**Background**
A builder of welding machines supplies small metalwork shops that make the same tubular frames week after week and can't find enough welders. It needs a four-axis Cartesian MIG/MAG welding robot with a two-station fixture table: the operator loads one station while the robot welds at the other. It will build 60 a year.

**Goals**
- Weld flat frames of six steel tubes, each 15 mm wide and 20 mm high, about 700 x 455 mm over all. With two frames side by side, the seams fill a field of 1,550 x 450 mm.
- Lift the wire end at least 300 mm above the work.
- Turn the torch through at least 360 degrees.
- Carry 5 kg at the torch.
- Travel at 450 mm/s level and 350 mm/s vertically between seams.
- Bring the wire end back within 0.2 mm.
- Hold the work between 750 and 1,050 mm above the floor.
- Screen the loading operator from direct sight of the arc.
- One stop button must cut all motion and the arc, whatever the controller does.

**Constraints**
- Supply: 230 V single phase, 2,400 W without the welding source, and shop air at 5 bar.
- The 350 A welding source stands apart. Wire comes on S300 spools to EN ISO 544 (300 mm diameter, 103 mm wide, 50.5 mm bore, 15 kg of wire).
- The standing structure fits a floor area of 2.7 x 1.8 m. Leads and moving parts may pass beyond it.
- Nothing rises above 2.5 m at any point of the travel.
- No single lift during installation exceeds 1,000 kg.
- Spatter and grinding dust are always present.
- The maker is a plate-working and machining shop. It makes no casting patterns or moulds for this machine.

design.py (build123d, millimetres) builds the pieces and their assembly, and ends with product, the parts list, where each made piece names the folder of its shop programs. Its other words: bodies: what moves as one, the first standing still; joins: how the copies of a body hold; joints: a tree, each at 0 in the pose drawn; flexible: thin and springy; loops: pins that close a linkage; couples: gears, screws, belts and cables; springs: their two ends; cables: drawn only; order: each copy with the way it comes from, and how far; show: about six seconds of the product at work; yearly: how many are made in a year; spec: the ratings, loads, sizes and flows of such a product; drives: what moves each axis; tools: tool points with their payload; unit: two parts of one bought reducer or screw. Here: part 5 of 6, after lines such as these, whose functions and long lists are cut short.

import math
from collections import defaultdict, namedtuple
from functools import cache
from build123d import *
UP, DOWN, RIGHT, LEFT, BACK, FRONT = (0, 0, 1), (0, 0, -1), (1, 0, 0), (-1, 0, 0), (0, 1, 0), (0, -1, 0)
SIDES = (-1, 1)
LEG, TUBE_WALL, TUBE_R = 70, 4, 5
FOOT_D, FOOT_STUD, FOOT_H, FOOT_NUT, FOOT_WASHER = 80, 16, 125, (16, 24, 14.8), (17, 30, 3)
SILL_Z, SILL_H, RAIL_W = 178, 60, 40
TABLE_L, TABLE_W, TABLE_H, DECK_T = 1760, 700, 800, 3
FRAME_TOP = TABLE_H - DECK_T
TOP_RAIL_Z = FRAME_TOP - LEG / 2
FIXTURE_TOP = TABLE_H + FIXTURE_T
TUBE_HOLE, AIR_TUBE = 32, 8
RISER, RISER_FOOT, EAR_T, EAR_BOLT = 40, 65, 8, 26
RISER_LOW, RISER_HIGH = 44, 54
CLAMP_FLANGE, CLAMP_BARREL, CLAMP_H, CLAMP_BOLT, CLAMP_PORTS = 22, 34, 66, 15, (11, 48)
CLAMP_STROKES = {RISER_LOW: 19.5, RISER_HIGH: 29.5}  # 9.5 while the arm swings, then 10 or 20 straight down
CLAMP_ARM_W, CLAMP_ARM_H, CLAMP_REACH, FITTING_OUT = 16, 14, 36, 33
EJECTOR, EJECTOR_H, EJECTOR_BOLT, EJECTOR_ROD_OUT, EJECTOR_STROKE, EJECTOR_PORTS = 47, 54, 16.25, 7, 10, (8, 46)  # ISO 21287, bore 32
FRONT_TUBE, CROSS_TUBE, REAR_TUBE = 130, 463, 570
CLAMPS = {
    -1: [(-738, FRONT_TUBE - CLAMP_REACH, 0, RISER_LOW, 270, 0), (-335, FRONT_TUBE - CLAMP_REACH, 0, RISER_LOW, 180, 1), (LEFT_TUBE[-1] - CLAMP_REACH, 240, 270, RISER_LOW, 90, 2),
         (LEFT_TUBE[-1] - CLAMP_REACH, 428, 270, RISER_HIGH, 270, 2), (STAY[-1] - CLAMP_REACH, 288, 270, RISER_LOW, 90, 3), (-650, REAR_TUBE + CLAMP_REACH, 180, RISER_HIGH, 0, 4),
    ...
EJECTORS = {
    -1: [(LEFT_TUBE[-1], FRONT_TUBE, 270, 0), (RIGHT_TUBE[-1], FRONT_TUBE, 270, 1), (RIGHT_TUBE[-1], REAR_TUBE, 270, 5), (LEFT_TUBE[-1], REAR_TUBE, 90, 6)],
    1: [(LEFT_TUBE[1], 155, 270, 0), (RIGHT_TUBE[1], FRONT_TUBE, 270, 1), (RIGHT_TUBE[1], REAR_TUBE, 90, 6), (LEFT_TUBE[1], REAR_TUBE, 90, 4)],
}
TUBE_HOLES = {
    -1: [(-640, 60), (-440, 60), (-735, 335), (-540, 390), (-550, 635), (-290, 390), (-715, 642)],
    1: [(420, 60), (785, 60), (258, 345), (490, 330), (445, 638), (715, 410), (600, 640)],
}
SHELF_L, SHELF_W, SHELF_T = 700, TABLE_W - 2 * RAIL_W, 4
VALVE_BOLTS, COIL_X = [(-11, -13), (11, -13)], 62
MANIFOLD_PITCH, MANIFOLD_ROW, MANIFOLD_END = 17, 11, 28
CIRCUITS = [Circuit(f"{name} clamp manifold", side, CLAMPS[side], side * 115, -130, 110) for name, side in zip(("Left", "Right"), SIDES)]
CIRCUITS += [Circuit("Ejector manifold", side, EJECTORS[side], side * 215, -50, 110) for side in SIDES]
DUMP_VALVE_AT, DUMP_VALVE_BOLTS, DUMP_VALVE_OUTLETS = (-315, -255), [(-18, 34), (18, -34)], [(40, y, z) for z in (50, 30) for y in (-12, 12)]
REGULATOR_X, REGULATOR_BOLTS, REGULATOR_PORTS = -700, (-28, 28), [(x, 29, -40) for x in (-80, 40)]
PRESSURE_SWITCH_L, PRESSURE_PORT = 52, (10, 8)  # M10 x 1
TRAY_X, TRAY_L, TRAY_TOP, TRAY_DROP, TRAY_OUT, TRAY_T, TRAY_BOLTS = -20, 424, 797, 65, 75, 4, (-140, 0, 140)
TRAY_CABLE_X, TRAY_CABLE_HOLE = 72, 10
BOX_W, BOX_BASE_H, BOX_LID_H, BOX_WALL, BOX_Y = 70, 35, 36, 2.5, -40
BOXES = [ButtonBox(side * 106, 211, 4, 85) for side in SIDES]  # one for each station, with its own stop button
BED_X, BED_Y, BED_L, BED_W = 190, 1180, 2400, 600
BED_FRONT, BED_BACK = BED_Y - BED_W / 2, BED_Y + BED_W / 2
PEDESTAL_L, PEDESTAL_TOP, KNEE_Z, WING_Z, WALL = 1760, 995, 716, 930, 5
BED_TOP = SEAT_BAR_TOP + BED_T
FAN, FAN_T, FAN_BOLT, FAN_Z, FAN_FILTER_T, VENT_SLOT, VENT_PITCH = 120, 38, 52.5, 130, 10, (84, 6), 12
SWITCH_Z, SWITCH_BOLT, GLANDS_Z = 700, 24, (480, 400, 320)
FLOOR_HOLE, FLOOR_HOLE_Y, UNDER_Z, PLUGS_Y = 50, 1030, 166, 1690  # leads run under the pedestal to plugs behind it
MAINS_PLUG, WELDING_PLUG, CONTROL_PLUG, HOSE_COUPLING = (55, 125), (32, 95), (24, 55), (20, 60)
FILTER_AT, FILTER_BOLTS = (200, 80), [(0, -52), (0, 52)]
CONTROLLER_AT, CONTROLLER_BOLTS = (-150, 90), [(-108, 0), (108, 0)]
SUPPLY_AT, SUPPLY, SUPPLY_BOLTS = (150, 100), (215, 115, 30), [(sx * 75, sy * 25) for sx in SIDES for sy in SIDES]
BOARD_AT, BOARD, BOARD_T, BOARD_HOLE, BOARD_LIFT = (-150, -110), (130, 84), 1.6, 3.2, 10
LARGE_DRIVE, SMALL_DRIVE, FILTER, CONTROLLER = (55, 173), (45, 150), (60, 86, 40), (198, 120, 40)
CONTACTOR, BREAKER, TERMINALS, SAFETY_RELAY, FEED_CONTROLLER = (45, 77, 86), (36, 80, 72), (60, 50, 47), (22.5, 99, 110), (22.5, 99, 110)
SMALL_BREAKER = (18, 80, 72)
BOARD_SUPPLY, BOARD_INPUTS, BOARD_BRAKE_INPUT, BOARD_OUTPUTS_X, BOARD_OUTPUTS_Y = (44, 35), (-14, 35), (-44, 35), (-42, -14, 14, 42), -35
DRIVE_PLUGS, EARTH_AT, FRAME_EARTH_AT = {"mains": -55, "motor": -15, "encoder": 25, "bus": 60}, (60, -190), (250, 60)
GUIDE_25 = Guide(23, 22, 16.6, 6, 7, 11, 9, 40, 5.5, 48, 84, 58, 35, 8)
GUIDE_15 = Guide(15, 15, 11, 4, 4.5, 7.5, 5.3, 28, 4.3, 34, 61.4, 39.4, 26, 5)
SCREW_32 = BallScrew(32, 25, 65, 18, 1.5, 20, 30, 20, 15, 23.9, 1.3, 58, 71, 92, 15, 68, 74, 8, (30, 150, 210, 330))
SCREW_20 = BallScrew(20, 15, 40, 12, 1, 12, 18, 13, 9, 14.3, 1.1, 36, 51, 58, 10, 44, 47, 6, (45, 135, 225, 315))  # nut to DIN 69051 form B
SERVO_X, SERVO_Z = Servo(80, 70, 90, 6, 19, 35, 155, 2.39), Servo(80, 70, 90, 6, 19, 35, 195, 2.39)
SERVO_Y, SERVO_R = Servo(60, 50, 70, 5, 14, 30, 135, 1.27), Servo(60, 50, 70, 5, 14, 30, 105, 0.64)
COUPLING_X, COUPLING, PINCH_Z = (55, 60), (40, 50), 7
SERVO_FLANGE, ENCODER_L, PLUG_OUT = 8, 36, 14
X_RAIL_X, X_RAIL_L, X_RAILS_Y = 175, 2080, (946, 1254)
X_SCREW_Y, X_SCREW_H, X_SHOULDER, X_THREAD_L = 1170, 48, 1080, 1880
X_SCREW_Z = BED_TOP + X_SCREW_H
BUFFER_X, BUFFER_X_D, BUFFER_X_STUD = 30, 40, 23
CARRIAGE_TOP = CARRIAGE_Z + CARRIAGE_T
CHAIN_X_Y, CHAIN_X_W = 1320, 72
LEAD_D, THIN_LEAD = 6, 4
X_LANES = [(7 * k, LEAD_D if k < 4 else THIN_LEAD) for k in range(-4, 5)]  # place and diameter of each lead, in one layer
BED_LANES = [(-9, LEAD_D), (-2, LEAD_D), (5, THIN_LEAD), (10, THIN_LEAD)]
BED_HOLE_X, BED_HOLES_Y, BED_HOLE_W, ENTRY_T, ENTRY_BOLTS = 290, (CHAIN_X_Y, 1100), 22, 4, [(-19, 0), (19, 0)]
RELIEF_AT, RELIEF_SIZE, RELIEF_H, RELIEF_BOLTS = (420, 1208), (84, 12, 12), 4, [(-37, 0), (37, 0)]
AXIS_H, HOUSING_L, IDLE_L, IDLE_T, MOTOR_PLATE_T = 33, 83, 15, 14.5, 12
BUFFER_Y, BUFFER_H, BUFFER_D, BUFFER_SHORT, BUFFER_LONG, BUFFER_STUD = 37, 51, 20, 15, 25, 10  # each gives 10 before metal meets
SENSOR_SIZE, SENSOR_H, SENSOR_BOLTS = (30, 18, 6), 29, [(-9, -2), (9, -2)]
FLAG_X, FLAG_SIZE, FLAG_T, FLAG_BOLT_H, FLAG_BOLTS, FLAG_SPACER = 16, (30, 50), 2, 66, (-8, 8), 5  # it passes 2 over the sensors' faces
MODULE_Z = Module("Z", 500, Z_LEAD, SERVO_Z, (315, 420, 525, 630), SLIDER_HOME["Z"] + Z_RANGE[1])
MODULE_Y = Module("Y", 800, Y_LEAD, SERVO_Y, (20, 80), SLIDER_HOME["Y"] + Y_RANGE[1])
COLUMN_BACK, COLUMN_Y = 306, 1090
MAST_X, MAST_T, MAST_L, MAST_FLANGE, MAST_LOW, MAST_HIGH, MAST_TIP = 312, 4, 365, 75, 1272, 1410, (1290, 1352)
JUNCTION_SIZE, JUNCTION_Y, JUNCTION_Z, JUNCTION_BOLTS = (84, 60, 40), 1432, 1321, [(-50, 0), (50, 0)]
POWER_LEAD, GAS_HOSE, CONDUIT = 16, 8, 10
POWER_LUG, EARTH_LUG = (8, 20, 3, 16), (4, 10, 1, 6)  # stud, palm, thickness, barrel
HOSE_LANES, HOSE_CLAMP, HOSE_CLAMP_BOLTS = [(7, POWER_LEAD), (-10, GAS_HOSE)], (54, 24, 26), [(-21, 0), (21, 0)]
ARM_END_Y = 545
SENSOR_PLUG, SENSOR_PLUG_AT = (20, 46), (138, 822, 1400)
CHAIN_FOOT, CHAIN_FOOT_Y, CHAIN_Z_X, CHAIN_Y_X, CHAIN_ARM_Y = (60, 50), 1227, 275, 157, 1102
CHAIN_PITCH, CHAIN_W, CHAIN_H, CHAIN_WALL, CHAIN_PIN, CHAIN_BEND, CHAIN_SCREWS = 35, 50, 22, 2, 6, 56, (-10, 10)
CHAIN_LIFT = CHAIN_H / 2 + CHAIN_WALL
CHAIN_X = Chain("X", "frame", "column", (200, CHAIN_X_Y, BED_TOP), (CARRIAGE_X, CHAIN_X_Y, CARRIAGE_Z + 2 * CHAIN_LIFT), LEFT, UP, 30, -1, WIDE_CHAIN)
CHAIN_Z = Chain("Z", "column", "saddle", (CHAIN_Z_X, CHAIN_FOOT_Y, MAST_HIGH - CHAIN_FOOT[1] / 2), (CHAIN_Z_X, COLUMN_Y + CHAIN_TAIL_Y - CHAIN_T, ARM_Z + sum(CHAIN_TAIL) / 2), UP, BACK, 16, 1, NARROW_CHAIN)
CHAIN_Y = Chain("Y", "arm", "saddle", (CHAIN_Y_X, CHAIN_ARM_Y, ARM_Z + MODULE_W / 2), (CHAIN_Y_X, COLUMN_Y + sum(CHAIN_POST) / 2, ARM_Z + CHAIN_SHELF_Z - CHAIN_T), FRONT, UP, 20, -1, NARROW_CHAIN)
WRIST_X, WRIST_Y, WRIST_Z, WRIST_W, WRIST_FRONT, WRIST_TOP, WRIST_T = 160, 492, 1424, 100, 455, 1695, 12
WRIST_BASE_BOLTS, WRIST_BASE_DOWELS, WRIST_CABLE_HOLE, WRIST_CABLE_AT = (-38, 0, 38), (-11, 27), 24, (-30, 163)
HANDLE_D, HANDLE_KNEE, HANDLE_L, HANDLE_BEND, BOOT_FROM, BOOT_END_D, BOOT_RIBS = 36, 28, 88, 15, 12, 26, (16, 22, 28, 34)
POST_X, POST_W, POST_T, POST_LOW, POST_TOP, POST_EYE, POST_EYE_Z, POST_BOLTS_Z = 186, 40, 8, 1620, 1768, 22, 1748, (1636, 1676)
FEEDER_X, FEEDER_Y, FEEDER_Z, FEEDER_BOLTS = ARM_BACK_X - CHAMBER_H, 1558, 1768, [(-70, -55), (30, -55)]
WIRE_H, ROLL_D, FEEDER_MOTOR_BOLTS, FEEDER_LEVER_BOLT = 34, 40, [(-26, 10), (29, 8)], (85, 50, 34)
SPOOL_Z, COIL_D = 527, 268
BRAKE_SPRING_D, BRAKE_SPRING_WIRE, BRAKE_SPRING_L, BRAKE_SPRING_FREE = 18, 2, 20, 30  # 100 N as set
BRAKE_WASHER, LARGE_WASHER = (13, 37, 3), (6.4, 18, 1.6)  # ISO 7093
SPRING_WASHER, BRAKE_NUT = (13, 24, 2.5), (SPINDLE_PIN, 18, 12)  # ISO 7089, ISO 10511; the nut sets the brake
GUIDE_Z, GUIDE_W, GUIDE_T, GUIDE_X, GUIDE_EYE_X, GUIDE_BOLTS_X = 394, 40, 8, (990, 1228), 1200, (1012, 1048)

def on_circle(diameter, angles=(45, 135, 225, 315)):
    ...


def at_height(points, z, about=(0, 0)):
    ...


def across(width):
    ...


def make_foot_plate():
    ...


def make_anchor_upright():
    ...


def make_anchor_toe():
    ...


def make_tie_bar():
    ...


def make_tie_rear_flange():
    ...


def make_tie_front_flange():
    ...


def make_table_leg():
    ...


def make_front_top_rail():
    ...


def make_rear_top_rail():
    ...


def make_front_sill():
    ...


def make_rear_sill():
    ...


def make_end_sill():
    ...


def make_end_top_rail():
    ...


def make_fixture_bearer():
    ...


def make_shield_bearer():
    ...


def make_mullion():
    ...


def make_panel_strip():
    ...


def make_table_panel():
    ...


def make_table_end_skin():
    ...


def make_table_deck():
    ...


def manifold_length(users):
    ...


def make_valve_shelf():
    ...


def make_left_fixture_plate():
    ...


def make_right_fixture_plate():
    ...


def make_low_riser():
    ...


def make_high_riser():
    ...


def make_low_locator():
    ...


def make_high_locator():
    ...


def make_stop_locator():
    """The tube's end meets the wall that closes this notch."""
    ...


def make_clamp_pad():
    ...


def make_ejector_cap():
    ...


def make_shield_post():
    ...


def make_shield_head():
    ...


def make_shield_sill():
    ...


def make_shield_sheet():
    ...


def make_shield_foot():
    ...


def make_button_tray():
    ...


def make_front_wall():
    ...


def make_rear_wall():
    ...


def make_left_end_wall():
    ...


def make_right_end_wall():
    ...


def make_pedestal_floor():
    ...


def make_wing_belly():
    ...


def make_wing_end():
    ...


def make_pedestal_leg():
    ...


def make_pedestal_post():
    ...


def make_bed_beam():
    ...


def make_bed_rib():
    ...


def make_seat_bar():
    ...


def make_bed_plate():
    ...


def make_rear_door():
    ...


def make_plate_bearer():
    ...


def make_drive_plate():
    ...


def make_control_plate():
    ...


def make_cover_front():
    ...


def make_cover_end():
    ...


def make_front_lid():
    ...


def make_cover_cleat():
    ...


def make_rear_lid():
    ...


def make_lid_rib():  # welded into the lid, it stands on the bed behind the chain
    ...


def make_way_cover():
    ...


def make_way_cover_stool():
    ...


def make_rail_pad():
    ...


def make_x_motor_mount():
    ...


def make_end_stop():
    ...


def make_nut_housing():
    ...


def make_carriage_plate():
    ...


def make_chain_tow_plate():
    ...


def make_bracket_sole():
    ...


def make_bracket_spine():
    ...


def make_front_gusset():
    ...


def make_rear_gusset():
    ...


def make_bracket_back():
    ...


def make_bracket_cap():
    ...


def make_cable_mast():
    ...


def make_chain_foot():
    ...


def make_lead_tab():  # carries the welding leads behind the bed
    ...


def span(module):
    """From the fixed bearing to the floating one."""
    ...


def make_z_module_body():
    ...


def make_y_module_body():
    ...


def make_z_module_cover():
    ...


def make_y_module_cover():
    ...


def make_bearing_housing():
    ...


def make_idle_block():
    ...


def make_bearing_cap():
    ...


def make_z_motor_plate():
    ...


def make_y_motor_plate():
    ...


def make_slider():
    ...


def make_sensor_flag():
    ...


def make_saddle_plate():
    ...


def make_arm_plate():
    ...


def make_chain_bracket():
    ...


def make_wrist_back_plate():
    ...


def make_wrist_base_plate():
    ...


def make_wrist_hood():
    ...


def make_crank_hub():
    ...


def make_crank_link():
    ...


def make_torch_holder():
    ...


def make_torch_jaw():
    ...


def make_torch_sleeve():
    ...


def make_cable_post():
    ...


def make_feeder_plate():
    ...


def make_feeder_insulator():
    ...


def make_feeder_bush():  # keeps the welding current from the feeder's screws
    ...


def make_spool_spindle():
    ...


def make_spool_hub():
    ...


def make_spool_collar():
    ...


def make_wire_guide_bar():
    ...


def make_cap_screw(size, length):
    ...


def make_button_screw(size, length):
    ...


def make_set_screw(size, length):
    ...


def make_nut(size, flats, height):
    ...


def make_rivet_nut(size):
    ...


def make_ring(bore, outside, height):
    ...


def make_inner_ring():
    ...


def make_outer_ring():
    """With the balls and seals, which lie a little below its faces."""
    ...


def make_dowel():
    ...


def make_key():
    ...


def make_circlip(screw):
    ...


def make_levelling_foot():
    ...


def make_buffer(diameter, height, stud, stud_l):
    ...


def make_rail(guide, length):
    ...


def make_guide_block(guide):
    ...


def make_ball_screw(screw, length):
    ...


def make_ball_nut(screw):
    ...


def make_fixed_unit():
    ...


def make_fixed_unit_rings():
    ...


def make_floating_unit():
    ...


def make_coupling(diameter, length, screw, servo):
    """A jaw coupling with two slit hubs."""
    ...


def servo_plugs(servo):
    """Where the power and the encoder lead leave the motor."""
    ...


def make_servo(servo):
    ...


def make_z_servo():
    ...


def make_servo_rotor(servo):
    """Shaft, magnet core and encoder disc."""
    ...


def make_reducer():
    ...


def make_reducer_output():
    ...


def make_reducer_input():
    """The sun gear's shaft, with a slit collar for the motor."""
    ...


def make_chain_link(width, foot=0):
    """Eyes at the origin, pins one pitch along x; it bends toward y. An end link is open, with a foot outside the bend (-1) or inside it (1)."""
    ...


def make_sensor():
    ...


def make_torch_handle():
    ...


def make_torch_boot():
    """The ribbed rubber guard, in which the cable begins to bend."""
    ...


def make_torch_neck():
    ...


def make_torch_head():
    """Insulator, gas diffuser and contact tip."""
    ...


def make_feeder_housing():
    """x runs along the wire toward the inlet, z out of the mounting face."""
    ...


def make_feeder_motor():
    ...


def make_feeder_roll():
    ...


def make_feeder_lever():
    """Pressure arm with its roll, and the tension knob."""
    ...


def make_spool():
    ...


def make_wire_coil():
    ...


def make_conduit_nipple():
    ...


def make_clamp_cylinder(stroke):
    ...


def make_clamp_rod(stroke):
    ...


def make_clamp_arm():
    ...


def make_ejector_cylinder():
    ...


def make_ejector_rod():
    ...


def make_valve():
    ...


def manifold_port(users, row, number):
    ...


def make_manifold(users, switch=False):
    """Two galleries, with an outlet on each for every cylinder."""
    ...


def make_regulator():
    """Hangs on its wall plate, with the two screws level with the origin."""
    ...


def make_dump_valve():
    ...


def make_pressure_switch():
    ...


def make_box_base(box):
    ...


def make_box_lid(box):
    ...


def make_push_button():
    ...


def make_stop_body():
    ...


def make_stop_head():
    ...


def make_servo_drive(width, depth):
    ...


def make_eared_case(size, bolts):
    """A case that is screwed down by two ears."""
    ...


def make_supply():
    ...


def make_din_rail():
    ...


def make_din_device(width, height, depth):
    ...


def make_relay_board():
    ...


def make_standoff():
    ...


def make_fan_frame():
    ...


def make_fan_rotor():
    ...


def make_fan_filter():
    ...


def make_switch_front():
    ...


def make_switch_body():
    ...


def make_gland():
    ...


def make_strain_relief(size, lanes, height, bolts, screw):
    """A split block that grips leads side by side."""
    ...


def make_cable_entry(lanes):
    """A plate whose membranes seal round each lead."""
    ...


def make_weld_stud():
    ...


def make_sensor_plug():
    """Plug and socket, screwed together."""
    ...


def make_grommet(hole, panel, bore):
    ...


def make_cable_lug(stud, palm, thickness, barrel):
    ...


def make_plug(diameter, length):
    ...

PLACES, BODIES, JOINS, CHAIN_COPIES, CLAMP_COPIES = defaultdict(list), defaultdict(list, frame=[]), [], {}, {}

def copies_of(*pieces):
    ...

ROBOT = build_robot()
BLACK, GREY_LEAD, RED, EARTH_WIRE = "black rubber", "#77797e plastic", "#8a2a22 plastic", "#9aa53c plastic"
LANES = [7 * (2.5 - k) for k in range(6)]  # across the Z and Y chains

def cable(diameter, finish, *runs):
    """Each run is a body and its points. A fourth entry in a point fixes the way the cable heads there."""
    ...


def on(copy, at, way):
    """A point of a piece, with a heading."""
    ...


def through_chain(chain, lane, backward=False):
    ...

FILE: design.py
def air_tubes():
    tubes, count = [], defaultdict(int)
    clamps, ejectors = (clamp.cylinder for clamp in CLAMP_COPIES.values()), iter(copies_of("Ejector cylinder"))
    for number, (manifold, station, users, *_) in enumerate(CIRCUITS, 1):
        cylinders, ports, finish = (clamps, CLAMP_PORTS, "white plastic") if users is CLAMPS[station] else (ejectors, EJECTOR_PORTS, "#e6d2d2 plastic")
        count[manifold] += 1
        manifold, valve = f"{manifold}-{count[manifold]}", f"Solenoid valve-{number}"
        for outlet, (*_, hole) in enumerate(users):
            cylinder = next(cylinders)
            for row, height in enumerate(ports):
                *port, out = on(cylinder, (FITTING_OUT, 0, height), RIGHT)
                count[station, hole] += 1
                (mouth,) = at_height(on_circle(TUBE_HOLE - AIR_TUBE - 5, [60 * count[station, hole]]), FIXTURE_TOP + 4, TUBE_HOLES[station][hole])
                toward = Vector(mouth[0] - port[0], mouth[1] - port[1])
                ahead = toward.dot(Vector(out))
                along_front = ports is EJECTOR_PORTS and mouth[1] < 2 * RISER
                swing = max(36, 28 + 0.7 * ahead) if along_front else 30 - min(0.45 * ahead, 25)
                aside = -35 if along_front and abs(toward.X) < EJECTOR else 0
                under_work = FRONT_TUBE < mouth[1] < REAR_TUBE
                bow = Vector(port) + toward * 0.45 + Vector(out) * swing + Vector(aside, 0, max(FIXTURE_TOP + 38 - port[2], -36 if under_work else 2))
                end = on(manifold, manifold_port(users, row, outlet), DOWN)
                tubes.append(cable(AIR_TUBE, finish, ("frame", (*port, out), tuple(bow), (*mouth, DOWN), (*mouth[:2], FRAME_TOP - LEG, DOWN), end)))
        for x in across(2 * MANIFOLD_ROW):
            tubes.append(cable(AIR_TUBE, "blue plastic", ("frame", on(valve, (x, 32, 11), BACK), on(manifold, (x, -manifold_length(users) / 2 - 14, 11), BACK))))
        inlet = on(valve, (0, -32, 11), BACK)
        branch = on("Dump valve-1", DUMP_VALVE_OUTLETS[number - 1], RIGHT)
        tubes.append(cable(AIR_TUBE, "blue plastic", ("frame", branch, (inlet[0] - 40, *branch[1:]), inlet)))
    inlet, outlet, dump = *[on("Filter regulator-1", port, RIGHT) for port in REGULATOR_PORTS], on("Dump valve-1", (-40, 0, 40), RIGHT)
    supply = [on("Hose coupling-1", (0, 0, 0), DOWN), (300, BED_BACK, UNDER_Z - 20, (-1, -1, 0)), (-520, BED_FRONT, UNDER_Z - 20), (-740, 790, UNDER_Z), (-825, 770, 330, UP), (-825, inlet[1], 670, UP), inlet]
    feed = [outlet, (-615, 745, 670, DOWN), (-615, 745, 205, DOWN), (-615, TABLE_W, UNDER_Z - 5, FRONT), (-540, 200, 250), dump]
    return tubes + [cable(10, "blue plastic", ("frame", *points)) for points in (supply, feed)]


def terminal(copy, x, y, z):
    return on(copy, (x, y, z), UP)


def into(point):
    return (*point[:3], [-v for v in point[3]])


def drive_plug(axis, plug):
    number = "XZYR".index(axis)
    piece, (_, depth) = ("Servo drive 750 W", LARGE_DRIVE) if number < 2 else ("Servo drive 400 W", SMALL_DRIVE)
    return terminal(f"{piece}-{number % 2 + 1}", 0, DRIVE_PLUGS[plug], depth + 16)


def panel_wiring():
    def wire(diameter, start, end, reach=0, finish=BLACK):
        crown = (Vector(start[:3]) + Vector(end[:3])) / 2
        return cable(diameter, finish, ("frame", start, (crown.X, max(start[1], end[1], reach) + 6 * diameter, crown.Z), into(end)))

    def rail(copy, size, x, side):
        return terminal(copy, x, side * 14, size[2]) if size is TERMINALS else terminal(copy, x, side * (size[1] / 2 - 7), 0.7 * size[2])

    def controller(x, y=-45):
        return terminal("Motion controller-1", x, y, CONTROLLER[2])

    def board(x, y):
        return terminal("Relay board-1", x, y, BOARD_T)

    def safety(x, side):
        return rail("Safety relay-1", SAFETY_RELAY, x, side)

    def to_table(diameter, start, *points, finish=BLACK):
        x, y, _ = next(floor_ways)
        return cable(diameter, finish, ("frame", start, ((start[0] + x) / 2, y + 70, 330), (x, y, SILL_Z + 20, DOWN), (x, y, SILL_Z - 3, DOWN), (x, y - 30, UNDER_Z - 20 + (FLOOR_HOLE_Y - y) / 2, FRONT), *points))

    def to_shelf(diameter, start, side, end):
        x = side * (SHELF_L / 2 + 30)
        return to_table(diameter, start, (x, TABLE_W - 50, UNDER_Z - 10, FRONT), (x, end[1] + 30, 320), ((x + end[0]) / 2, end[1] + 25, 390), end)

    floor_ways = iter(at_height(on_circle(FLOOR_HOLE - 22, range(0, 360, 36)), 0, (0, FLOOR_HOLE_Y)))

    clear_y = drive_plug("X", "mains")[1]
    wires = [
        cable(11, BLACK, ("frame", on("Mains plug-1", (0, 0, 0), DOWN), (BED_X, BED_BACK + 90, 200, UP), (BED_X, BED_BACK + 28, GLANDS_Z[0], FRONT),
                          (BED_X, BED_BACK - 14, GLANDS_Z[0], FRONT), (BED_X, BED_BACK - 60, GLANDS_Z[0] + 80), on("Main switch body-1", (0, -29, -30), BACK))),
        cable(8, BLACK, ("frame", on("Main switch body-1", (0, 0, -WALL - 48), DOWN), into(rail("Circuit breaker-1", BREAKER, 0, -1)))),
        wire(6, rail("Circuit breaker-1", BREAKER, 0, 1), terminal("Mains filter-1", 0, -30, FILTER[2])),
        wire(6, terminal("Mains filter-1", -14, 30, FILTER[2]), rail("Contactor-1", CONTACTOR, 10, 1)),
        wire(5, terminal("Mains filter-1", 14, 30, FILTER[2]), terminal("Power supply-1", SUPPLY[0] / 2 - 8, 30, 16), 1000),
        wire(4, on("Main switch body-1", (0, -18, -WALL - 48), DOWN), rail("Terminal block-1", TERMINALS, 15, 1), finish=EARTH_WIRE),
        wire(4, rail("Terminal block-1", TERMINALS, 15, -1), on("Earth lug-2", (0, 20, 3), BACK), finish=EARTH_WIRE),
        wire(5, terminal("Power supply-1", SUPPLY[0] / 2 - 8, -25, 16), rail("Terminal block-3", TERMINALS, 20, 1), 1000, RED),
        wire(4, rail("Terminal block-2", TERMINALS, 20, 1), rail("Terminal block-3", TERMINALS, -10, 1), finish=RED),
        wire(4, rail("Terminal block-2", TERMINALS, -5, 1), controller(85), finish=RED),
        wire(4, safety(0, 1), board(*BOARD_SUPPLY), 1020, RED),
        wire(4, board(BOARD_OUTPUTS_X[1], BOARD_OUTPUTS_Y), rail("Feed controller-1", FEED_CONTROLLER, -6, -1), 1060, GREY_LEAD),
        wire(5, rail("Terminal block-3", TERMINALS, -20, -1), rail("Feeder breaker-1", SMALL_BREAKER, 0, -1), finish=RED),
        wire(5, rail("Feeder breaker-1", SMALL_BREAKER, 0, 1), rail("Contactor-1", CONTACTOR, 17, 1), 1090, RED),
        wire(5, rail("Contactor-1", CONTACTOR, 17, -1), rail("Feed controller-1", FEED_CONTROLLER, 6, -1), 1070, RED),
        wire(4, controller(30), rail("Feed controller-1", FEED_CONTROLLER, -6, 1), 1040, GREY_LEAD),
        cable(4, EARTH_WIRE, ("frame", rail("Terminal block-1", TERMINALS, 0, -1), on("Earth lug-1", (0, 20, 3), FRONT))),
        cable(8, GREY_LEAD, ("frame", controller(45), (BED_X, BED_BACK - 14, GLANDS_Z[2], BACK), (BED_X, BED_BACK + 28, GLANDS_Z[2], BACK),
                             (BED_X - 60, BED_BACK + 70, 180, DOWN), on("Control plug-2", (0, 0, 0), UP))),
        wire(4, rail("Terminal block-3", TERMINALS, 5, -1), safety(-8, -1), 1000, RED),
        wire(4, safety(8, 1), rail("Contactor-1", CONTACTOR, 10, -1), 1080),
        wire(4, safety(-8, 1), controller(65), 1020),
        wire(5, controller(0), board(*BOARD_INPUTS)),
        wire(5, controller(-80, 45), drive_plug("R", "bus"), clear_y, GREY_LEAD),
        wire(4, drive_plug("Z", "bus"), board(*BOARD_BRAKE_INPUT), clear_y + 80),
        wire(4, board(BOARD_OUTPUTS_X[3], BOARD_OUTPUTS_Y), safety(0, -1), 1040),
        to_shelf(5, safety(-4, 1), -1, on("Dump valve-1", (0, 0, 100), DOWN)),
        to_table(4, rail("Terminal block-1", TERMINALS, -15, -1), (700, 790, 150), (852, 745, 165), (885, 708, 186), (888, 686, 160), on("Earth lug-3", (0, 20, 3), FRONT), finish=EARTH_WIRE),
    ]
    for side, start in zip(SIDES, (board(BOARD_OUTPUTS_X[2], BOARD_OUTPUTS_Y), safety(4, 1))):  # gas valve and arc start
        x = BED_X + 3 * side
        wires.append(cable(5, BLACK, ("frame", start, (x, BED_BACK - 14, GLANDS_Z[1], BACK), (x, BED_BACK + 28, GLANDS_Z[1], BACK),
                                      (x + 60, BED_BACK + 70, 200, DOWN), on("Control plug-1", (0, 0, 0), UP))))
    for number, circuit in enumerate(CIRCUITS, 1):
        near, far = [on(f"Solenoid valve-{number}", (end * circuit.station * COIL_X, 30, 21.5), DOWN) for end in (1, -1)]
        wires.append(to_shelf(5, controller(-95 + 8 * number), circuit.station, near))
        wires.append(cable(4, BLACK, ("frame", into(near), (circuit.x, near[1], near[2] + 45), far)))
    for k, axis in enumerate("XZYR"):
        wires.append(wire(6, rail("Contactor-1", CONTACTOR, -18 + 7 * k, 1), drive_plug(axis, "mains"), clear_y + 30))
    wires += [wire(5, drive_plug(a, "bus"), drive_plug(b, "bus"), finish=GREY_LEAD) for a, b in ("RY", "YZ", "ZX")]
    for k, (side, box) in enumerate(zip(SIDES, BOXES)):
        fan = on(f"Fan frame-{k + 1}", (FAN_BOLT, FAN_BOLT, FAN_T), DOWN)
        wires.append(cable(4, RED, ("frame", rail("Terminal block-2", TERMINALS, -10 * side, -1), fan)))
        switch = on(f"Pressure switch-{k + 1}", (0, 0, PRESSURE_SWITCH_L), DOWN)
        wires.append(to_table(4, controller(-56 + 8 * k), (side * 395, TABLE_W - 50, UNDER_Z - 10, FRONT), (side * 395, 590, 260), (side * 300, 640, 300), (switch[0] + side * 20, switch[1] + 25, 260), switch))
        wires.append(to_table(6, safety((8, -4)[k], -1), (side * 410, 600, UNDER_Z, FRONT), (side * 410, 480, 270),
                              (side * 200, 130, 620), (side * TRAY_CABLE_X, RAIL_W + 45, TOP_RAIL_Z - 45), (side * TRAY_CABLE_X, RAIL_W, TOP_RAIL_Z, FRONT),
                              (side * TRAY_CABLE_X, -TRAY_T, TOP_RAIL_Z, FRONT), (TRAY_X + box.x, BOX_Y, TRAY_TOP - TRAY_T - 2, UP), (TRAY_X + box.x, BOX_Y, TRAY_TOP + 5, UP)))
        sensor, y = sensor_lead(k + 1, -1, -1), BED_HOLES_Y[1] + BED_LANES[2 + k][0]
        wires.append(cable(THIN_LEAD, BLACK, ("frame", *along_bed(controller(-50 + 12 * k, 45), y, side), (sensor[0] - side * 45, y, BED_TOP + 3, (side, 0, 0)), into(sensor))))
    return wires


def sensor_lead(number, end, way):
    return on(f"Limit sensor-{number}", (end * SENSOR_SIZE[0] / 2, 0, 3), (way, 0, 0))


def through_bed(source, y, side):
    """From the cabinet up through a cable entry, and over to that side."""
    return [source, (source[0], 1200, source[2] + 60), (BED_HOLE_X, y, 900, UP), (BED_HOLE_X, y, BED_TOP + ENTRY_T, UP), (BED_HOLE_X + side * 24, y, BED_TOP + ENTRY_T + 24, (side, 0, 0))]


def along_bed(source, y, side):
    return [*through_bed(source, y, side), (BED_HOLE_X + side * 100, y, BED_TOP + LEAD_D / 2, (side, 0, 0))]


def servo_plug(axis, number):
    servo = dict(zip("XZYR", (SERVO_X, SERVO_Z, SERVO_Y, SERVO_R)))[axis]
    x, _, z = servo_plugs(servo)[number]
    return on(f"{axis} servo-1", (x, -11, z), BACK) if axis == "R" else on(f"{axis} servo-1", (x + PLUG_OUT / 2, 0, z), LEFT)


def robot_harness():
    """Each motor, encoder and brake lead runs uncut from the cabinet to its plug."""
    def to_column(source, number):
        place, _ = X_LANES[number]
        x, y, z, bend = RELIEF_AT[0] + place, CHAIN_X_Y + place, CARRIAGE_TOP + RELIEF_H, 20
        return [("frame", *through_bed(source, y, -1)), *through_chain(CHAIN_X, place),
                ("column", (x - bend, y, z, RIGHT), (x, y - bend, z, FRONT), (x, 1161 + bend, z, FRONT), (x, 1161, z + bend, UP))]

    def under_mast(number, y):
        place, _ = X_LANES[number]
        return 335 + 0.5 * place, y, 1212 + 0.8 * place, (-2, 0, 1)

    def to_arm(number):
        lane = LANES[number]
        x, y, arm_x, z = CHAIN_Z_X - lane, 1300 + lane, CHAIN_Y_X - lane, CHAIN_Y.head[2] - CHAIN_LIFT
        turn = (CHAIN_Z.head[1] - CHAIN_LIFT - y) / 2
        return [*through_chain(CHAIN_Z, lane),
                ("saddle", (x, y + 2 * turn, 1432, DOWN), (x, y + turn, 1432 - turn, FRONT), (x, y, 1432, UP), (222, y, 1570, UP), (222, y, z - 22, UP), (200, y, z, LEFT),
                 (arm_x + 22, y, z, LEFT), (arm_x, y - 22, z, FRONT)), *through_chain(CHAIN_Y, lane, True)]

    def up_column(number, step):
        x = COLUMN_BACK - AXIS_H + step
        loop = [(1190, 1885), (1262, 1840), (1297, 1895), (1302, 1967), (1280, 2025 + step), (1210, 2044 + 2 * step)]
        return [under_mast(number, 1163), (x, 1162, 1330, UP), (x, 1162, 1840, UP), *[(x, y, z) for y, z in loop]]

    leads = []
    for k, (plug, finish) in enumerate((("motor", BLACK), ("encoder", GREY_LEAD))):
        step, x_plug, bed_y = 9 * k, servo_plug("X", k), BED_HOLES_Y[1] + BED_LANES[1 - k][0]
        leads.append(cable(LEAD_D, finish, ("frame", *along_bed(drive_plug("X", plug), bed_y, 1), (1150, bed_y, BED_TOP + LEAD_D / 2, RIGHT), (x_plug[0] - x_plug[1] + bed_y, bed_y, X_SCREW_Z, RIGHT), x_plug)))
        leads.append(cable(LEAD_D, finish, *to_column(drive_plug("Z", plug), 6 + k), ("column", *up_column(6 + k, step), servo_plug("Z", k))))
        wrist = (WRIST_X + WRIST_CABLE_AT[0] - 4, ARM_END_Y, WRIST_Z + WRIST_T + WRIST_CABLE_AT[1] - 5 + 10 * k)
        back = FEEDER_X - LEAD_D
        leads.append(cable(LEAD_D, BLACK, *to_column(drive_plug("R", plug), k), ("column", under_mast(k, 1200)), *to_arm(k),
                           ("arm", (CHAIN_Y_X - LANES[k], 1135, 1578, BACK), (112, 1162 + step, 1578, LEFT), (85 - step, 1135, 1574, FRONT), (back, 950, 1545 + step, FRONT), (back, 700, 1545 + step, FRONT),
                            (back, 625, 1580 + step), (*wrist, FRONT), servo_plug("R", k))))
        y_x = CHAIN_Y_X - LANES[4 + k]
        loop = [(1572, 1590), (1668, 1619), (1789, 1607), (1818, 1570), (1770, 1578)] if k else [(1572, 1580), (1655, 1600)]
        leads.append(cable(LEAD_D, finish, *to_column(drive_plug("Y", plug), 3 + k), ("column", under_mast(3 + k, 1200)), *to_arm(4 + k),
                           ("arm", (y_x, 1250, 1570, BACK), (y_x, 1480, 1570, BACK), *[(y_x, y, z) for y, z in loop], servo_plug("Y", k))))
    brake = terminal("Relay board-1", BOARD_OUTPUTS_X[0], BOARD_OUTPUTS_Y, BOARD_T)
    leads.append(cable(THIN_LEAD, BLACK, *to_column(brake, 8), ("column", *up_column(8, 16), servo_plug("Z", 0))))
    leads.append(cable(LEAD_D, BLACK, *to_column(terminal("Feed controller-1", 0, 0, FEED_CONTROLLER[2]), 2), ("column", under_mast(2, 1200)), *to_arm(3),
                       ("arm", (CHAIN_Y_X - LANES[3], 1250, 1570, BACK), (110, 1390, 1630), on("Feeder motor-1", (-42, 30, -24), RIGHT))))

    def gland(x, z):
        return MAST_X + MAST_T + JUNCTION_SIZE[2] / 2 + x, JUNCTION_Y - JUNCTION_SIZE[0] / 2, JUNCTION_Z + z, BACK

    x = SENSOR_PLUG_AT[0]
    return leads + [
        cable(LEAD_D, BLACK, *to_column(terminal("Motion controller-1", -20, 45, CONTROLLER[2]), 5), ("column", (400, 1230, 1260), gland(9, -14))),
        cable(THIN_LEAD, BLACK, ("column", sensor_lead(3, -1, -1), (300, 1018, 1678), (316, 1045, 1680), (312, 1145, 1670), (322, 1170, 1560), (335, 1250, 1380), gland(-9, 14))),
        cable(THIN_LEAD, BLACK, ("column", sensor_lead(4, -1, -1), (295, 1020, 1154, RIGHT), (440, 1020, 1154, RIGHT), (462, 1045, 1154, BACK), (462, 1150, 1170), (420, 1215, 1275), gland(9, 14))),
        cable(THIN_LEAD, BLACK, ("arm", sensor_lead(6, 1, 1), (x, 685, 1430), (x, 737, 1415), on("Sensor plug-1", (0, 0, 0), UP))),
        cable(THIN_LEAD, BLACK, ("arm", on("Sensor plug-1", (0, 0, SENSOR_PLUG[1]), UP), (x, 955, 1429), (x, 1104, 1425), (x, 1380, 1431), sensor_lead(5, -1, 1))),
        cable(THIN_LEAD, BLACK, ("column", into(gland(-9, -14)), (326, 1320, 1280), (MAST_X, 1270, 1255), (CHAIN_Z_X - LANES[2], 1240, 1310, UP)), *to_arm(2),
              ("arm", (CHAIN_Y_X - LANES[2], 1190, 1569, BACK), (118, 1260, 1572), (103, 1285, 1555), (107, 1440, 1440), (125, 1495, 1429), sensor_lead(5, 1, -1))),
    ]


def welding_leads():
    post = (POST_X, ARM_END_Y + POST_T / 2, POST_EYE_Z, FRONT)
    grip = on("Torch boot-1", (0, 0, HANDLE_L), DOWN)

    def clamp(number, lane, way):
        return [on(f"Hose clamp-{number}", (HOSE_LANES[lane][0], end * way * HOSE_CLAMP[1] / 2, HOSE_CLAMP[2] / 2), (0, way, 0)) for end in SIDES]

    def loop(lane):
        """From the floor to the mast's tip behind the bed, then in a hanging loop, the slack for Z and Y, to the feeder plate."""
        step = 16 * lane
        return [("column", (215, 1670 - step, 900), (228, 1595 - step, 1150), (220, 1601 - step, 1333, UP), (243, 1553, 1388 - step), *clamp(1, lane, 1), (252 - step, 1518, 1180), (180, 1635, 1100 + step)),
                ("arm", (115, 1765 - step, 1155 + step / 2), (85, 1850 - step, 1314), (68, 1770 - step, 1432 - step), *clamp(2, lane, 1), (70, 1520 + step, 1595), (15 + step, 1605, 1668 + step))]

    def plug(copy):
        start = on(copy, (0, 0, 0), DOWN)
        x = start[0]
        return "frame", start, (x - 150, BED_BACK + 90, 12, LEFT), (x - 540, BED_BACK + 130, 12), (x - 480, BED_BACK + 320, 60), (x - 160, BED_BACK + 220, 400)

    leads = [
        # The torch cable's loop is long enough to follow the crank round either side of the wrist
        cable(POWER_LEAD, BLACK, ("arm", on("Feeder housing-1", (-133, 0, WIRE_H), LEFT), (165, 1138, 1712), (165, 1010, 1698), (165, 869, 1698), (170, 736, 1717), post,
                                  (205, 470, 1756), (269, 425, 1749), (400, 350, 1712), (508, 305, 1659), (580, 305, 1567), (534, 385, 1500)), ("crank", grip, on("Torch boot-1", (0, 0, BOOT_FROM), DOWN))),
        cable(POWER_LEAD, RED, plug("Welding plug-1"), *loop(0), ("arm", on("Feeder lug-1", (0, 40, 8), FRONT))),
        cable(GAS_HOSE, BLACK, plug("Hose coupling-2"), *loop(1), ("arm", (60, 1680, 1725), (98, 1705, 1740), on("Feeder housing-1", (105, -26, 10), LEFT))),
        cable(CONDUIT, BLACK, ("frame", on("Conduit nipple-1", (0, 0, 22), UP), (1208, 1620, 388), (1140, 1655, 280), (1035, 1610, 212), (700, 1640, 200), (60, 1880, 140), (-100, 1960, 400)),
              ("arm", (-120, 2000, 1150), (-110, 1990, 1500), (0, 1940, 1700), (110, 1830, 1760), on("Feeder housing-1", (150, 0, WIRE_H), LEFT))),
        cable(1, "copper", ("frame", (GUIDE_EYE_X, BED_Y, SPOOL_Z - COIL_D / 2 - 0.5), on("Conduit nipple-1", (0, 0, 20), UP))),
    ]
    for number, side in enumerate(SIDES, 1):  # work return
        x, gap_y = side * 380, (TABLE_W + BED_FRONT) / 2
        leads.append(cable(14, BLACK, ("frame", on(f"Return lug-{number}", (0, 40, 8), BACK), (x + side * 15, TABLE_W + 25, FIXTURE_TOP + 5), (x, gap_y, 700, DOWN), (x, gap_y, 260, DOWN),
                                       (x, BED_FRONT, UNDER_Z, BACK), (side * 20 - 60, BED_BACK, UNDER_Z, BACK), on("Welding plug-2", (0, 0, 0), UP))))
    return leads


CABLES = air_tubes() + panel_wiring() + robot_harness() + welding_leads()

if __name__ == "__main__":
    pedestal_floor = make_pedestal_floor()
    front_wall = make_front_wall()
    pedestal_post = make_pedestal_post()
    plate_bearer = make_plate_bearer()
    rear_wall = make_rear_wall()
    right_end_wall = make_right_end_wall()
    left_end_wall = make_left_end_wall()
    wing_belly = make_wing_belly()
    wing_end = make_wing_end()
    bed_beam = make_bed_beam()
    bed_rib = make_bed_rib()
    seat_bar = make_seat_bar()
    pedestal_leg = make_pedestal_leg()
    foot_plate = make_foot_plate()
    levelling_foot = make_levelling_foot()
    foot_lock_nut = make_nut(*FOOT_NUT)
    foot_washer = make_ring(*FOOT_WASHER)
    rivet_nut_m8 = make_rivet_nut(8)
    anchor_upright = make_anchor_upright()
    anchor_toe = make_anchor_toe()
    main_switch_body = make_switch_body()
    main_switch_knob = make_switch_front()
    spool_spindle = make_spool_spindle()
    floor_grommet = make_grommet(FLOOR_HOLE, WALL, 42)
    earth_lug = make_cable_lug(*EARTH_LUG)
    bed_plate = make_bed_plate()
    dowel = make_dowel()
    rail_pad = make_rail_pad()

    x_rail = make_rail(GUIDE_25, X_RAIL_L)
    x_guide_block = make_guide_block(GUIDE_25)
    limit_sensor = make_sensor()
    chain_cable_entry = make_cable_entry(X_LANES)
    bed_cable_entry = make_cable_entry(BED_LANES)
    x_ball_screw = make_ball_screw(SCREW_32, X_THREAD_L)
    x_ball_nut = make_ball_nut(SCREW_32)
    nut_housing = make_nut_housing()
    fixed_bearing_unit = make_fixed_unit()
    fixed_unit_inner_rings = make_fixed_unit_rings()
    x_lock_nut = make_nut(SCREW_32.journal, 35, SCREW_32.thread_l)
    floating_bearing_unit = make_floating_unit()
    floating_unit_inner_ring = make_ring(SCREW_32.journal, 40, SCREW_32.bearing_w)
    x_circlip = make_circlip(SCREW_32)
    x_motor_mount = make_x_motor_mount()
    x_servo = make_servo(SERVO_X)
    x_servo_rotor = make_servo_rotor(SERVO_X)
    x_coupling = make_coupling(*COUPLING_X, SCREW_32, SERVO_X)
    way_cover_stool = make_way_cover_stool()
    way_cover = make_way_cover()
    carriage_plate = make_carriage_plate()
    chain_tow_plate = make_chain_tow_plate()
    strain_relief = make_strain_relief(RELIEF_SIZE, X_LANES, RELIEF_H, RELIEF_BOLTS, 4)
    end_stop = make_end_stop()
    x_buffer = make_buffer(BUFFER_X_D, BUFFER_X, 8, BUFFER_X_STUD)
    bracket_sole = make_bracket_sole()
    bracket_spine = make_bracket_spine()
    front_gusset = make_front_gusset()
    rear_gusset = make_rear_gusset()
    bracket_back = make_bracket_back()
    bracket_cap = make_bracket_cap()
    z_module_body = make_z_module_body()
    z_rail = make_rail(GUIDE_15, span(MODULE_Z) - 10)
    z_guide_block = make_guide_block(GUIDE_15)
    z_ball_screw = make_ball_screw(SCREW_20, span(MODULE_Z))
    z_ball_nut = make_ball_nut(SCREW_20)
    slider = make_slider()
    short_buffer = make_buffer(BUFFER_D, BUFFER_SHORT, 6, BUFFER_STUD)
    long_buffer = make_buffer(BUFFER_D, BUFFER_LONG, 6, BUFFER_STUD)
    bearing_cap = make_bearing_cap()
    thrust_bearing_outer_ring = make_outer_ring()
    thrust_bearing_inner_ring = make_inner_ring()
    bearing_housing = make_bearing_housing()
    spacer_sleeve = make_ring(SCREW_20.journal, 20, 10)
    module_lock_nut = make_nut(SCREW_20.journal, 22, SCREW_20.thread_l)
    idle_bearing_outer_ring = make_outer_ring()
    idle_bearing_inner_ring = make_inner_ring()
    module_circlip = make_circlip(SCREW_20)
    idle_block = make_idle_block()
    z_motor_plate = make_z_motor_plate()
    z_servo = make_z_servo()
    z_servo_rotor = make_servo_rotor(SERVO_Z)
    z_coupling = make_coupling(*COUPLING, SCREW_20, SERVO_Z)
    flag_spacer = make_ring(3.2, 6, FLAG_SPACER)
    sensor_flag = make_sensor_flag()
    z_module_cover = make_z_module_cover()
    wide_chain_link = make_chain_link(CHAIN_X_W)
    wide_chain_end_link = make_chain_link(CHAIN_X_W, -1)
    wide_chain_tow_link = make_chain_link(CHAIN_X_W, 1)
    cover_front = make_cover_front()
    cover_end = make_cover_end()
    cover_cleat = make_cover_cleat()
    front_lid = make_front_lid()
    rear_lid = make_rear_lid()
    lid_rib = make_lid_rib()
    cable_mast = make_cable_mast()
    chain_foot = make_chain_foot()
    lead_tab = make_lead_tab()
    junction_box = make_eared_case(JUNCTION_SIZE, JUNCTION_BOLTS)
    hose_clamp = make_strain_relief(HOSE_CLAMP, HOSE_LANES, HOSE_CLAMP[2] / 2, HOSE_CLAMP_BOLTS, 5)
    saddle_plate = make_saddle_plate()
    y_module_body = make_y_module_body()
    y_rail = make_rail(GUIDE_15, span(MODULE_Y) - 10)
    y_guide_block = make_guide_block(GUIDE_15)
    y_ball_screw = make_ball_screw(SCREW_20, span(MODULE_Y))
    y_ball_nut = make_ball_nut(SCREW_20)
    y_motor_plate = make_y_motor_plate()
    y_servo = make_servo(SERVO_Y)
    y_servo_rotor = make_servo_rotor(SERVO_Y)
    y_coupling = make_coupling(*COUPLING, SCREW_20, SERVO_Y)
    feeder_plate = make_feeder_plate()
    y_module_cover = make_y_module_cover()
    arm_plate = make_arm_plate()
    chain_bracket = make_chain_bracket()
    wrist_back_plate = make_wrist_back_plate()
    wrist_base_plate = make_wrist_base_plate()
    r_reducer = make_reducer()
    r_reducer_output = make_reducer_output()
    r_reducer_input = make_reducer_input()
    r_servo = make_servo(SERVO_R)
    r_servo_rotor = make_servo_rotor(SERVO_R)
    hub_key = make_key()
    crank_hub = make_crank_hub()
    cable_post = make_cable_post()
    post_grommet = make_grommet(POST_EYE, POST_T, 16.5)
    wrist_hood = make_wrist_hood()
    torch_handle = make_torch_handle()
    torch_boot = make_torch_boot()
    torch_sleeve = make_torch_sleeve()
    torch_neck = make_torch_neck()
    torch_head = make_torch_head()
    torch_holder = make_torch_holder()
    torch_jaw = make_torch_jaw()
    crank_link = make_crank_link()
    feeder_insulator = make_feeder_insulator()
    feeder_housing = make_feeder_housing()
    feeder_motor = make_feeder_motor()
    feeder_lever = make_feeder_lever()
    feeder_roll = make_feeder_roll()
    feeder_bush = make_feeder_bush()
    feeder_washer = make_ring(*LARGE_WASHER)
    feeder_lug = make_cable_lug(*POWER_LUG)
    terminal_nut = make_nut(8, 13, 6.8)
    sensor_plug = make_sensor_plug()
    chain_link = make_chain_link(CHAIN_W)
    chain_end_link = make_chain_link(CHAIN_W, -1)
    drive_plate = make_drive_plate()
    din_rail = make_din_rail()
    contactor = make_din_device(*CONTACTOR)
    circuit_breaker = make_din_device(*BREAKER)
    terminal_block = make_din_device(*TERMINALS)
    servo_drive_750_w = make_servo_drive(*LARGE_DRIVE)
    servo_drive_400_w = make_servo_drive(*SMALL_DRIVE)
    mains_filter = make_eared_case(FILTER, FILTER_BOLTS)
    control_plate = make_control_plate()
    feeder_breaker = make_din_device(*SMALL_BREAKER)
    safety_relay = make_din_device(*SAFETY_RELAY)
    feed_controller = make_din_device(*FEED_CONTROLLER)
    motion_controller = make_eared_case(CONTROLLER, CONTROLLER_BOLTS)
    power_supply = make_supply()
    standoff = make_standoff()
    relay_board = make_relay_board()
    cable_gland = make_gland()
    rear_door = make_rear_door()
    fan_frame = make_fan_frame()
    fan_rotor = make_fan_rotor()
    fan_filter = make_fan_filter()
    spool_hub = make_spool_hub()
    brake_washer = make_ring(*BRAKE_WASHER)
    brake_spring = make_ring(BRAKE_SPRING_D - 2 * BRAKE_SPRING_WIRE, BRAKE_SPRING_D, BRAKE_SPRING_L)
    spring_washer = make_ring(*SPRING_WASHER)
    brake_nut = make_nut(*BRAKE_NUT)
    wire_spool = make_spool()
    wire_coil = make_wire_coil()
    spool_collar = make_spool_collar()
    wire_guide_bar = make_wire_guide_bar()
    conduit_nipple = make_conduit_nipple()
    tie_bar = make_tie_bar()
    tie_rear_flange = make_tie_rear_flange()
    tie_front_flange = make_tie_front_flange()
    table_leg = make_table_leg()
    front_sill = make_front_sill()
    rear_sill = make_rear_sill()
    front_top_rail = make_front_top_rail()
    rear_top_rail = make_rear_top_rail()
    end_sill = make_end_sill()
    end_top_rail = make_end_top_rail()
    valve_shelf = make_valve_shelf()
    mullion = make_mullion()
    fixture_bearer = make_fixture_bearer()
    shield_bearer = make_shield_bearer()
    table_deck = make_table_deck()
    table_end_skin = make_table_end_skin()
    panel_strip = make_panel_strip()
    rail_grommet = make_grommet(TRAY_CABLE_HOLE, TUBE_WALL, 6.4)
    solenoid_valve = make_valve()
    left_clamp_manifold = make_manifold(CLAMPS[-1], switch=True)
    pressure_switch = make_pressure_switch()
    right_clamp_manifold = make_manifold(CLAMPS[1], switch=True)
    ejector_manifold = make_manifold(EJECTORS[1])
    dump_valve = make_dump_valve()
    left_fixture_plate = make_left_fixture_plate()
    low_riser = make_low_riser()
    high_riser = make_high_riser()
    low_locator = make_low_locator()
    high_locator = make_high_locator()
    stop_locator = make_stop_locator()
    ejector_cylinder = make_ejector_cylinder()
    ejector_rod = make_ejector_rod()
    ejector_cap = make_ejector_cap()
    clamp_cylinder = make_clamp_cylinder(CLAMP_STROKES[RISER_LOW])
    clamp_rod = make_clamp_rod(CLAMP_STROKES[RISER_LOW])
    clamp_arm = make_clamp_arm()
    clamp_pad = make_clamp_pad()
    long_clamp_cylinder = make_clamp_cylinder(CLAMP_STROKES[RISER_HIGH])
    long_clamp_rod = make_clamp_rod(CLAMP_STROKES[RISER_HIGH])
    long_clamp_arm = make_clamp_arm()
    right_fixture_plate = make_right_fixture_plate()
    return_lug = make_cable_lug(*POWER_LUG)
    rivet_nut_m6 = make_rivet_nut(6)
    shield_foot = make_shield_foot()
    shield_post = make_shield_post()
    shield_sill = make_shield_sill()
    shield_head = make_shield_head()
    shield_sheet = make_shield_sheet()
    table_panel = make_table_panel()
    filter_regulator = make_regulator()
    button_tray = make_button_tray()
    button_box_base = make_box_base(BOXES[0])
    button_box_lid = make_box_lid(BOXES[0])
    push_button = make_push_button()
    stop_button_body = make_stop_body()
    stop_button_head = make_stop_head()
    tray_grommet = make_grommet(TRAY_CABLE_HOLE, TUBE_WALL + TRAY_T, 6.4)
    earth_stud = make_weld_stud()
    earth_nut = make_nut(4, 7, 3.2)
    mains_plug = make_plug(*MAINS_PLUG)
    control_plug = make_plug(*CONTROL_PLUG)
    hose_coupling = make_plug(*HOSE_COUPLING)
    welding_plug = make_plug(*WELDING_PLUG)
    button_screw_m4x8 = make_button_screw(4, 8)
    button_screw_m4x10 = make_button_screw(4, 10)
    button_screw_m4x12 = make_button_screw(4, 12)
    button_screw_m4x20 = make_button_screw(4, 20)
    button_screw_m5x8 = make_button_screw(5, 8)
    button_screw_m6x8 = make_button_screw(6, 8)
    button_screw_m6x12 = make_button_screw(6, 12)
    button_screw_m6x20 = make_button_screw(6, 20)
    button_screw_m6x25 = make_button_screw(6, 25)
    cap_screw_m3x6 = make_cap_screw(3, 6)
    cap_screw_m3x8 = make_cap_screw(3, 8)
    cap_screw_m3x12 = make_cap_screw(3, 12)
    cap_screw_m4x6 = make_cap_screw(4, 6)
    cap_screw_m4x8 = make_cap_screw(4, 8)
    cap_screw_m4x12 = make_cap_screw(4, 12)
    cap_screw_m4x16 = make_cap_screw(4, 16)
    cap_screw_m4x20 = make_cap_screw(4, 20)
    cap_screw_m4x30 = make_cap_screw(4, 30)
    cap_screw_m5x10 = make_cap_screw(5, 10)
    cap_screw_m5x12 = make_cap_screw(5, 12)
    cap_screw_m5x16 = make_cap_screw(5, 16)
    cap_screw_m5x20 = make_cap_screw(5, 20)
    cap_screw_m5x30 = make_cap_screw(5, 30)
    cap_screw_m5x35 = make_cap_screw(5, 35)
    cap_screw_m5x65 = make_cap_screw(5, 65)
    cap_screw_m6x10 = make_cap_screw(6, 10)
    cap_screw_m6x12 = make_cap_screw(6, 12)
    cap_screw_m6x16 = make_cap_screw(6, 16)
    cap_screw_m6x20 = make_cap_screw(6, 20)
    cap_screw_m6x25 = make_cap_screw(6, 25)
    cap_screw_m6x30 = make_cap_screw(6, 30)
    cap_screw_m6x40 = make_cap_screw(6, 40)
    cap_screw_m8x16 = make_cap_screw(8, 16)
    cap_screw_m8x20 = make_cap_screw(8, 20)
    cap_screw_m8x30 = make_cap_screw(8, 30)
    cap_screw_m8x35 = make_cap_screw(8, 35)
    cap_screw_m8x40 = make_cap_screw(8, 40)
    cap_screw_m8x60 = make_cap_screw(8, 60)
    cap_screw_m10x25 = make_cap_screw(10, 25)
    cap_screw_m10x70 = make_cap_screw(10, 70)
    cap_screw_m12x25 = make_cap_screw(12, 25)
    set_screw_m6x12 = make_set_screw(6, 12)
    set_screw_m6x16 = make_set_screw(6, 16)
    assembly = Compound(children=[
        *[place * pedestal_floor for place in PLACES["Pedestal floor"]],  # Pedestal floor
        *[place * front_wall for place in PLACES["Front wall"]],  # Front wall
        *[place * pedestal_post for place in PLACES["Pedestal post"]],  # Pedestal post
        *[place * plate_bearer for place in PLACES["Plate bearer"]],  # Plate bearer
        *[place * rear_wall for place in PLACES["Rear wall"]],  # Rear wall
        *[place * right_end_wall for place in PLACES["Right end wall"]],  # Right end wall
        *[place * left_end_wall for place in PLACES["Left end wall"]],  # Left end wall
        *[place * wing_belly for place in PLACES["Wing belly"]],  # Wing belly
        *[place * wing_end for place in PLACES["Wing end"]],  # Wing end
        *[place * bed_beam for place in PLACES["Bed beam"]],  # Bed beam
        *[place * bed_rib for place in PLACES["Bed rib"]],  # Bed rib
        *[place * seat_bar for place in PLACES["Seat bar"]],  # Seat bar
        *[place * pedestal_leg for place in PLACES["Pedestal leg"]],  # Pedestal leg
        *[place * foot_plate for place in PLACES["Foot plate"]],  # Foot plate
        *[place * levelling_foot for place in PLACES["Levelling foot"]],  # Levelling foot
        *[place * foot_lock_nut for place in PLACES["Foot lock nut"]],  # Foot lock nut
        *[place * foot_washer for place in PLACES["Foot washer"]],  # Foot washer
        *[place * rivet_nut_m8 for place in PLACES["Rivet nut M8"]],  # Rivet nut M8
        *[place * anchor_upright for place in PLACES["Anchor upright"]],  # Anchor upright
        *[place * anchor_toe for place in PLACES["Anchor toe"]],  # Anchor toe
        *[place * main_switch_body for place in PLACES["Main switch body"]],  # Main switch body
        *[place * main_switch_knob for place in PLACES["Main switch knob"]],  # Main switch knob
        *[place * spool_spindle for place in PLACES["Spool spindle"]],  # Spool spindle
        *[place * floor_grommet for place in PLACES["Floor grommet"]],  # Floor grommet
        *[place * earth_lug for place in PLACES["Earth lug"]],  # Earth lug
        *[place * bed_plate for place in PLACES["Bed plate"]],  # Bed plate
        *[place * dowel for place in PLACES["Dowel"]],  # Dowel
        *[place * rail_pad for place in PLACES["Rail pad"]],  # Rail pad
        *[place * x_rail for place in PLACES["X rail"]],  # X rail
        *[place * x_guide_block for place in PLACES["X guide block"]],  # X guide block
        *[place * limit_sensor for place in PLACES["Limit sensor"]],  # Limit sensor
        *[place * chain_cable_entry for place in PLACES["Chain cable entry"]],  # Chain cable entry
        *[place * bed_cable_entry for place in PLACES["Bed cable entry"]],  # Bed cable entry
        *[place * x_ball_screw for place in PLACES["X ball screw"]],  # X ball screw
        *[place * x_ball_nut for place in PLACES["X ball nut"]],  # X ball nut
        *[place * nut_housing for place in PLACES["Nut housing"]],  # Nut housing
        *[place * fixed_bearing_unit for place in PLACES["Fixed bearing unit"]],  # Fixed bearing unit
        *[place * fixed_unit_inner_rings for place in PLACES["Fixed unit inner rings"]],  # Fixed unit inner rings
        *[place * x_lock_nut for place in PLACES["X lock nut"]],  # X lock nut
        *[place * floating_bearing_unit for place in PLACES["Floating bearing unit"]],  # Floating bearing unit
        *[place * floating_unit_inner_ring for place in PLACES["Floating unit inner ring"]],  # Floating unit inner ring
        *[place * x_circlip for place in PLACES["X circlip"]],  # X circlip
        *[place * x_motor_mount for place in PLACES["X motor mount"]],  # X motor mount
        *[place * x_servo for place in PLACES["X servo"]],  # X servo
        *[place * x_servo_rotor for place in PLACES["X servo rotor"]],  # X servo rotor
        *[place * x_coupling for place in PLACES["X coupling"]],  # X coupling
        *[place * way_cover_stool for place in PLACES["Way cover stool"]],  # Way cover stool
        *[place * way_cover for place in PLACES["Way cover"]],  # Way cover
        *[place * carriage_plate for place in PLACES["Carriage plate"]],  # Carriage plate
        *[place * chain_tow_plate for place in PLACES["Chain tow plate"]],  # Chain tow plate
        *[place * strain_relief for place in PLACES["Strain relief"]],  # Strain relief
        *[place * end_stop for place in PLACES["End stop"]],  # End stop
        *[place * x_buffer for place in PLACES["X buffer"]],  # X buffer
        *[place * bracket_sole for place in PLACES["Bracket sole"]],  # Bracket sole
        *[place * bracket_spine for place in PLACES["Bracket spine"]],  # Bracket spine
        *[place * front_gusset for place in PLACES["Front gusset"]],  # Front gusset
        *[place * rear_gusset for place in PLACES["Rear gusset"]],  # Rear gusset
        *[place * bracket_back for place in PLACES["Bracket back"]],  # Bracket back
        *[place * bracket_cap for place in PLACES["Bracket cap"]],  # Bracket cap
        *[place * z_module_body for place in PLACES["Z module body"]],  # Z module body
        *[place * z_rail for place in PLACES["Z rail"]],  # Z rail
        *[place * z_guide_block for place in PLACES["Z guide block"]],  # Z guide block
        *[place * z_ball_screw for place in PLACES["Z ball screw"]],  # Z ball screw
        *[place * z_ball_nut for place in PLACES["Z ball nut"]],  # Z ball nut
        *[place * slider for place in PLACES["Slider"]],  # Slider
        *[place * short_buffer for place in PLACES["Short buffer"]],  # Short buffer
        *[place * long_buffer for place in PLACES["Long buffer"]],  # Long buffer
        *[place * bearing_cap for place in PLACES["Bearing cap"]],  # Bearing cap
        *[place * thrust_bearing_outer_ring for place in PLACES["Thrust bearing outer ring"]],  # Thrust bearing outer ring
        *[place * thrust_bearing_inner_ring for place in PLACES["Thrust bearing inner ring"]],  # Thrust bearing inner ring
        *[place * bearing_housing for place in PLACES["Bearing housing"]],  # Bearing housing
        *[place * spacer_sleeve for place in PLACES["Spacer sleeve"]],  # Spacer sleeve
        *[place * module_lock_nut for place in PLACES["Module lock nut"]],  # Module lock nut
        *[place * idle_bearing_outer_ring for place in PLACES["Idle bearing outer ring"]],  # Idle bearing outer ring
        *[place * idle_bearing_inner_ring for place in PLACES["Idle bearing inner ring"]],  # Idle bearing inner ring
        *[place * module_circlip for place in PLACES["Module circlip"]],  # Module circlip
        *[place * idle_block for place in PLACES["Idle block"]],  # Idle block
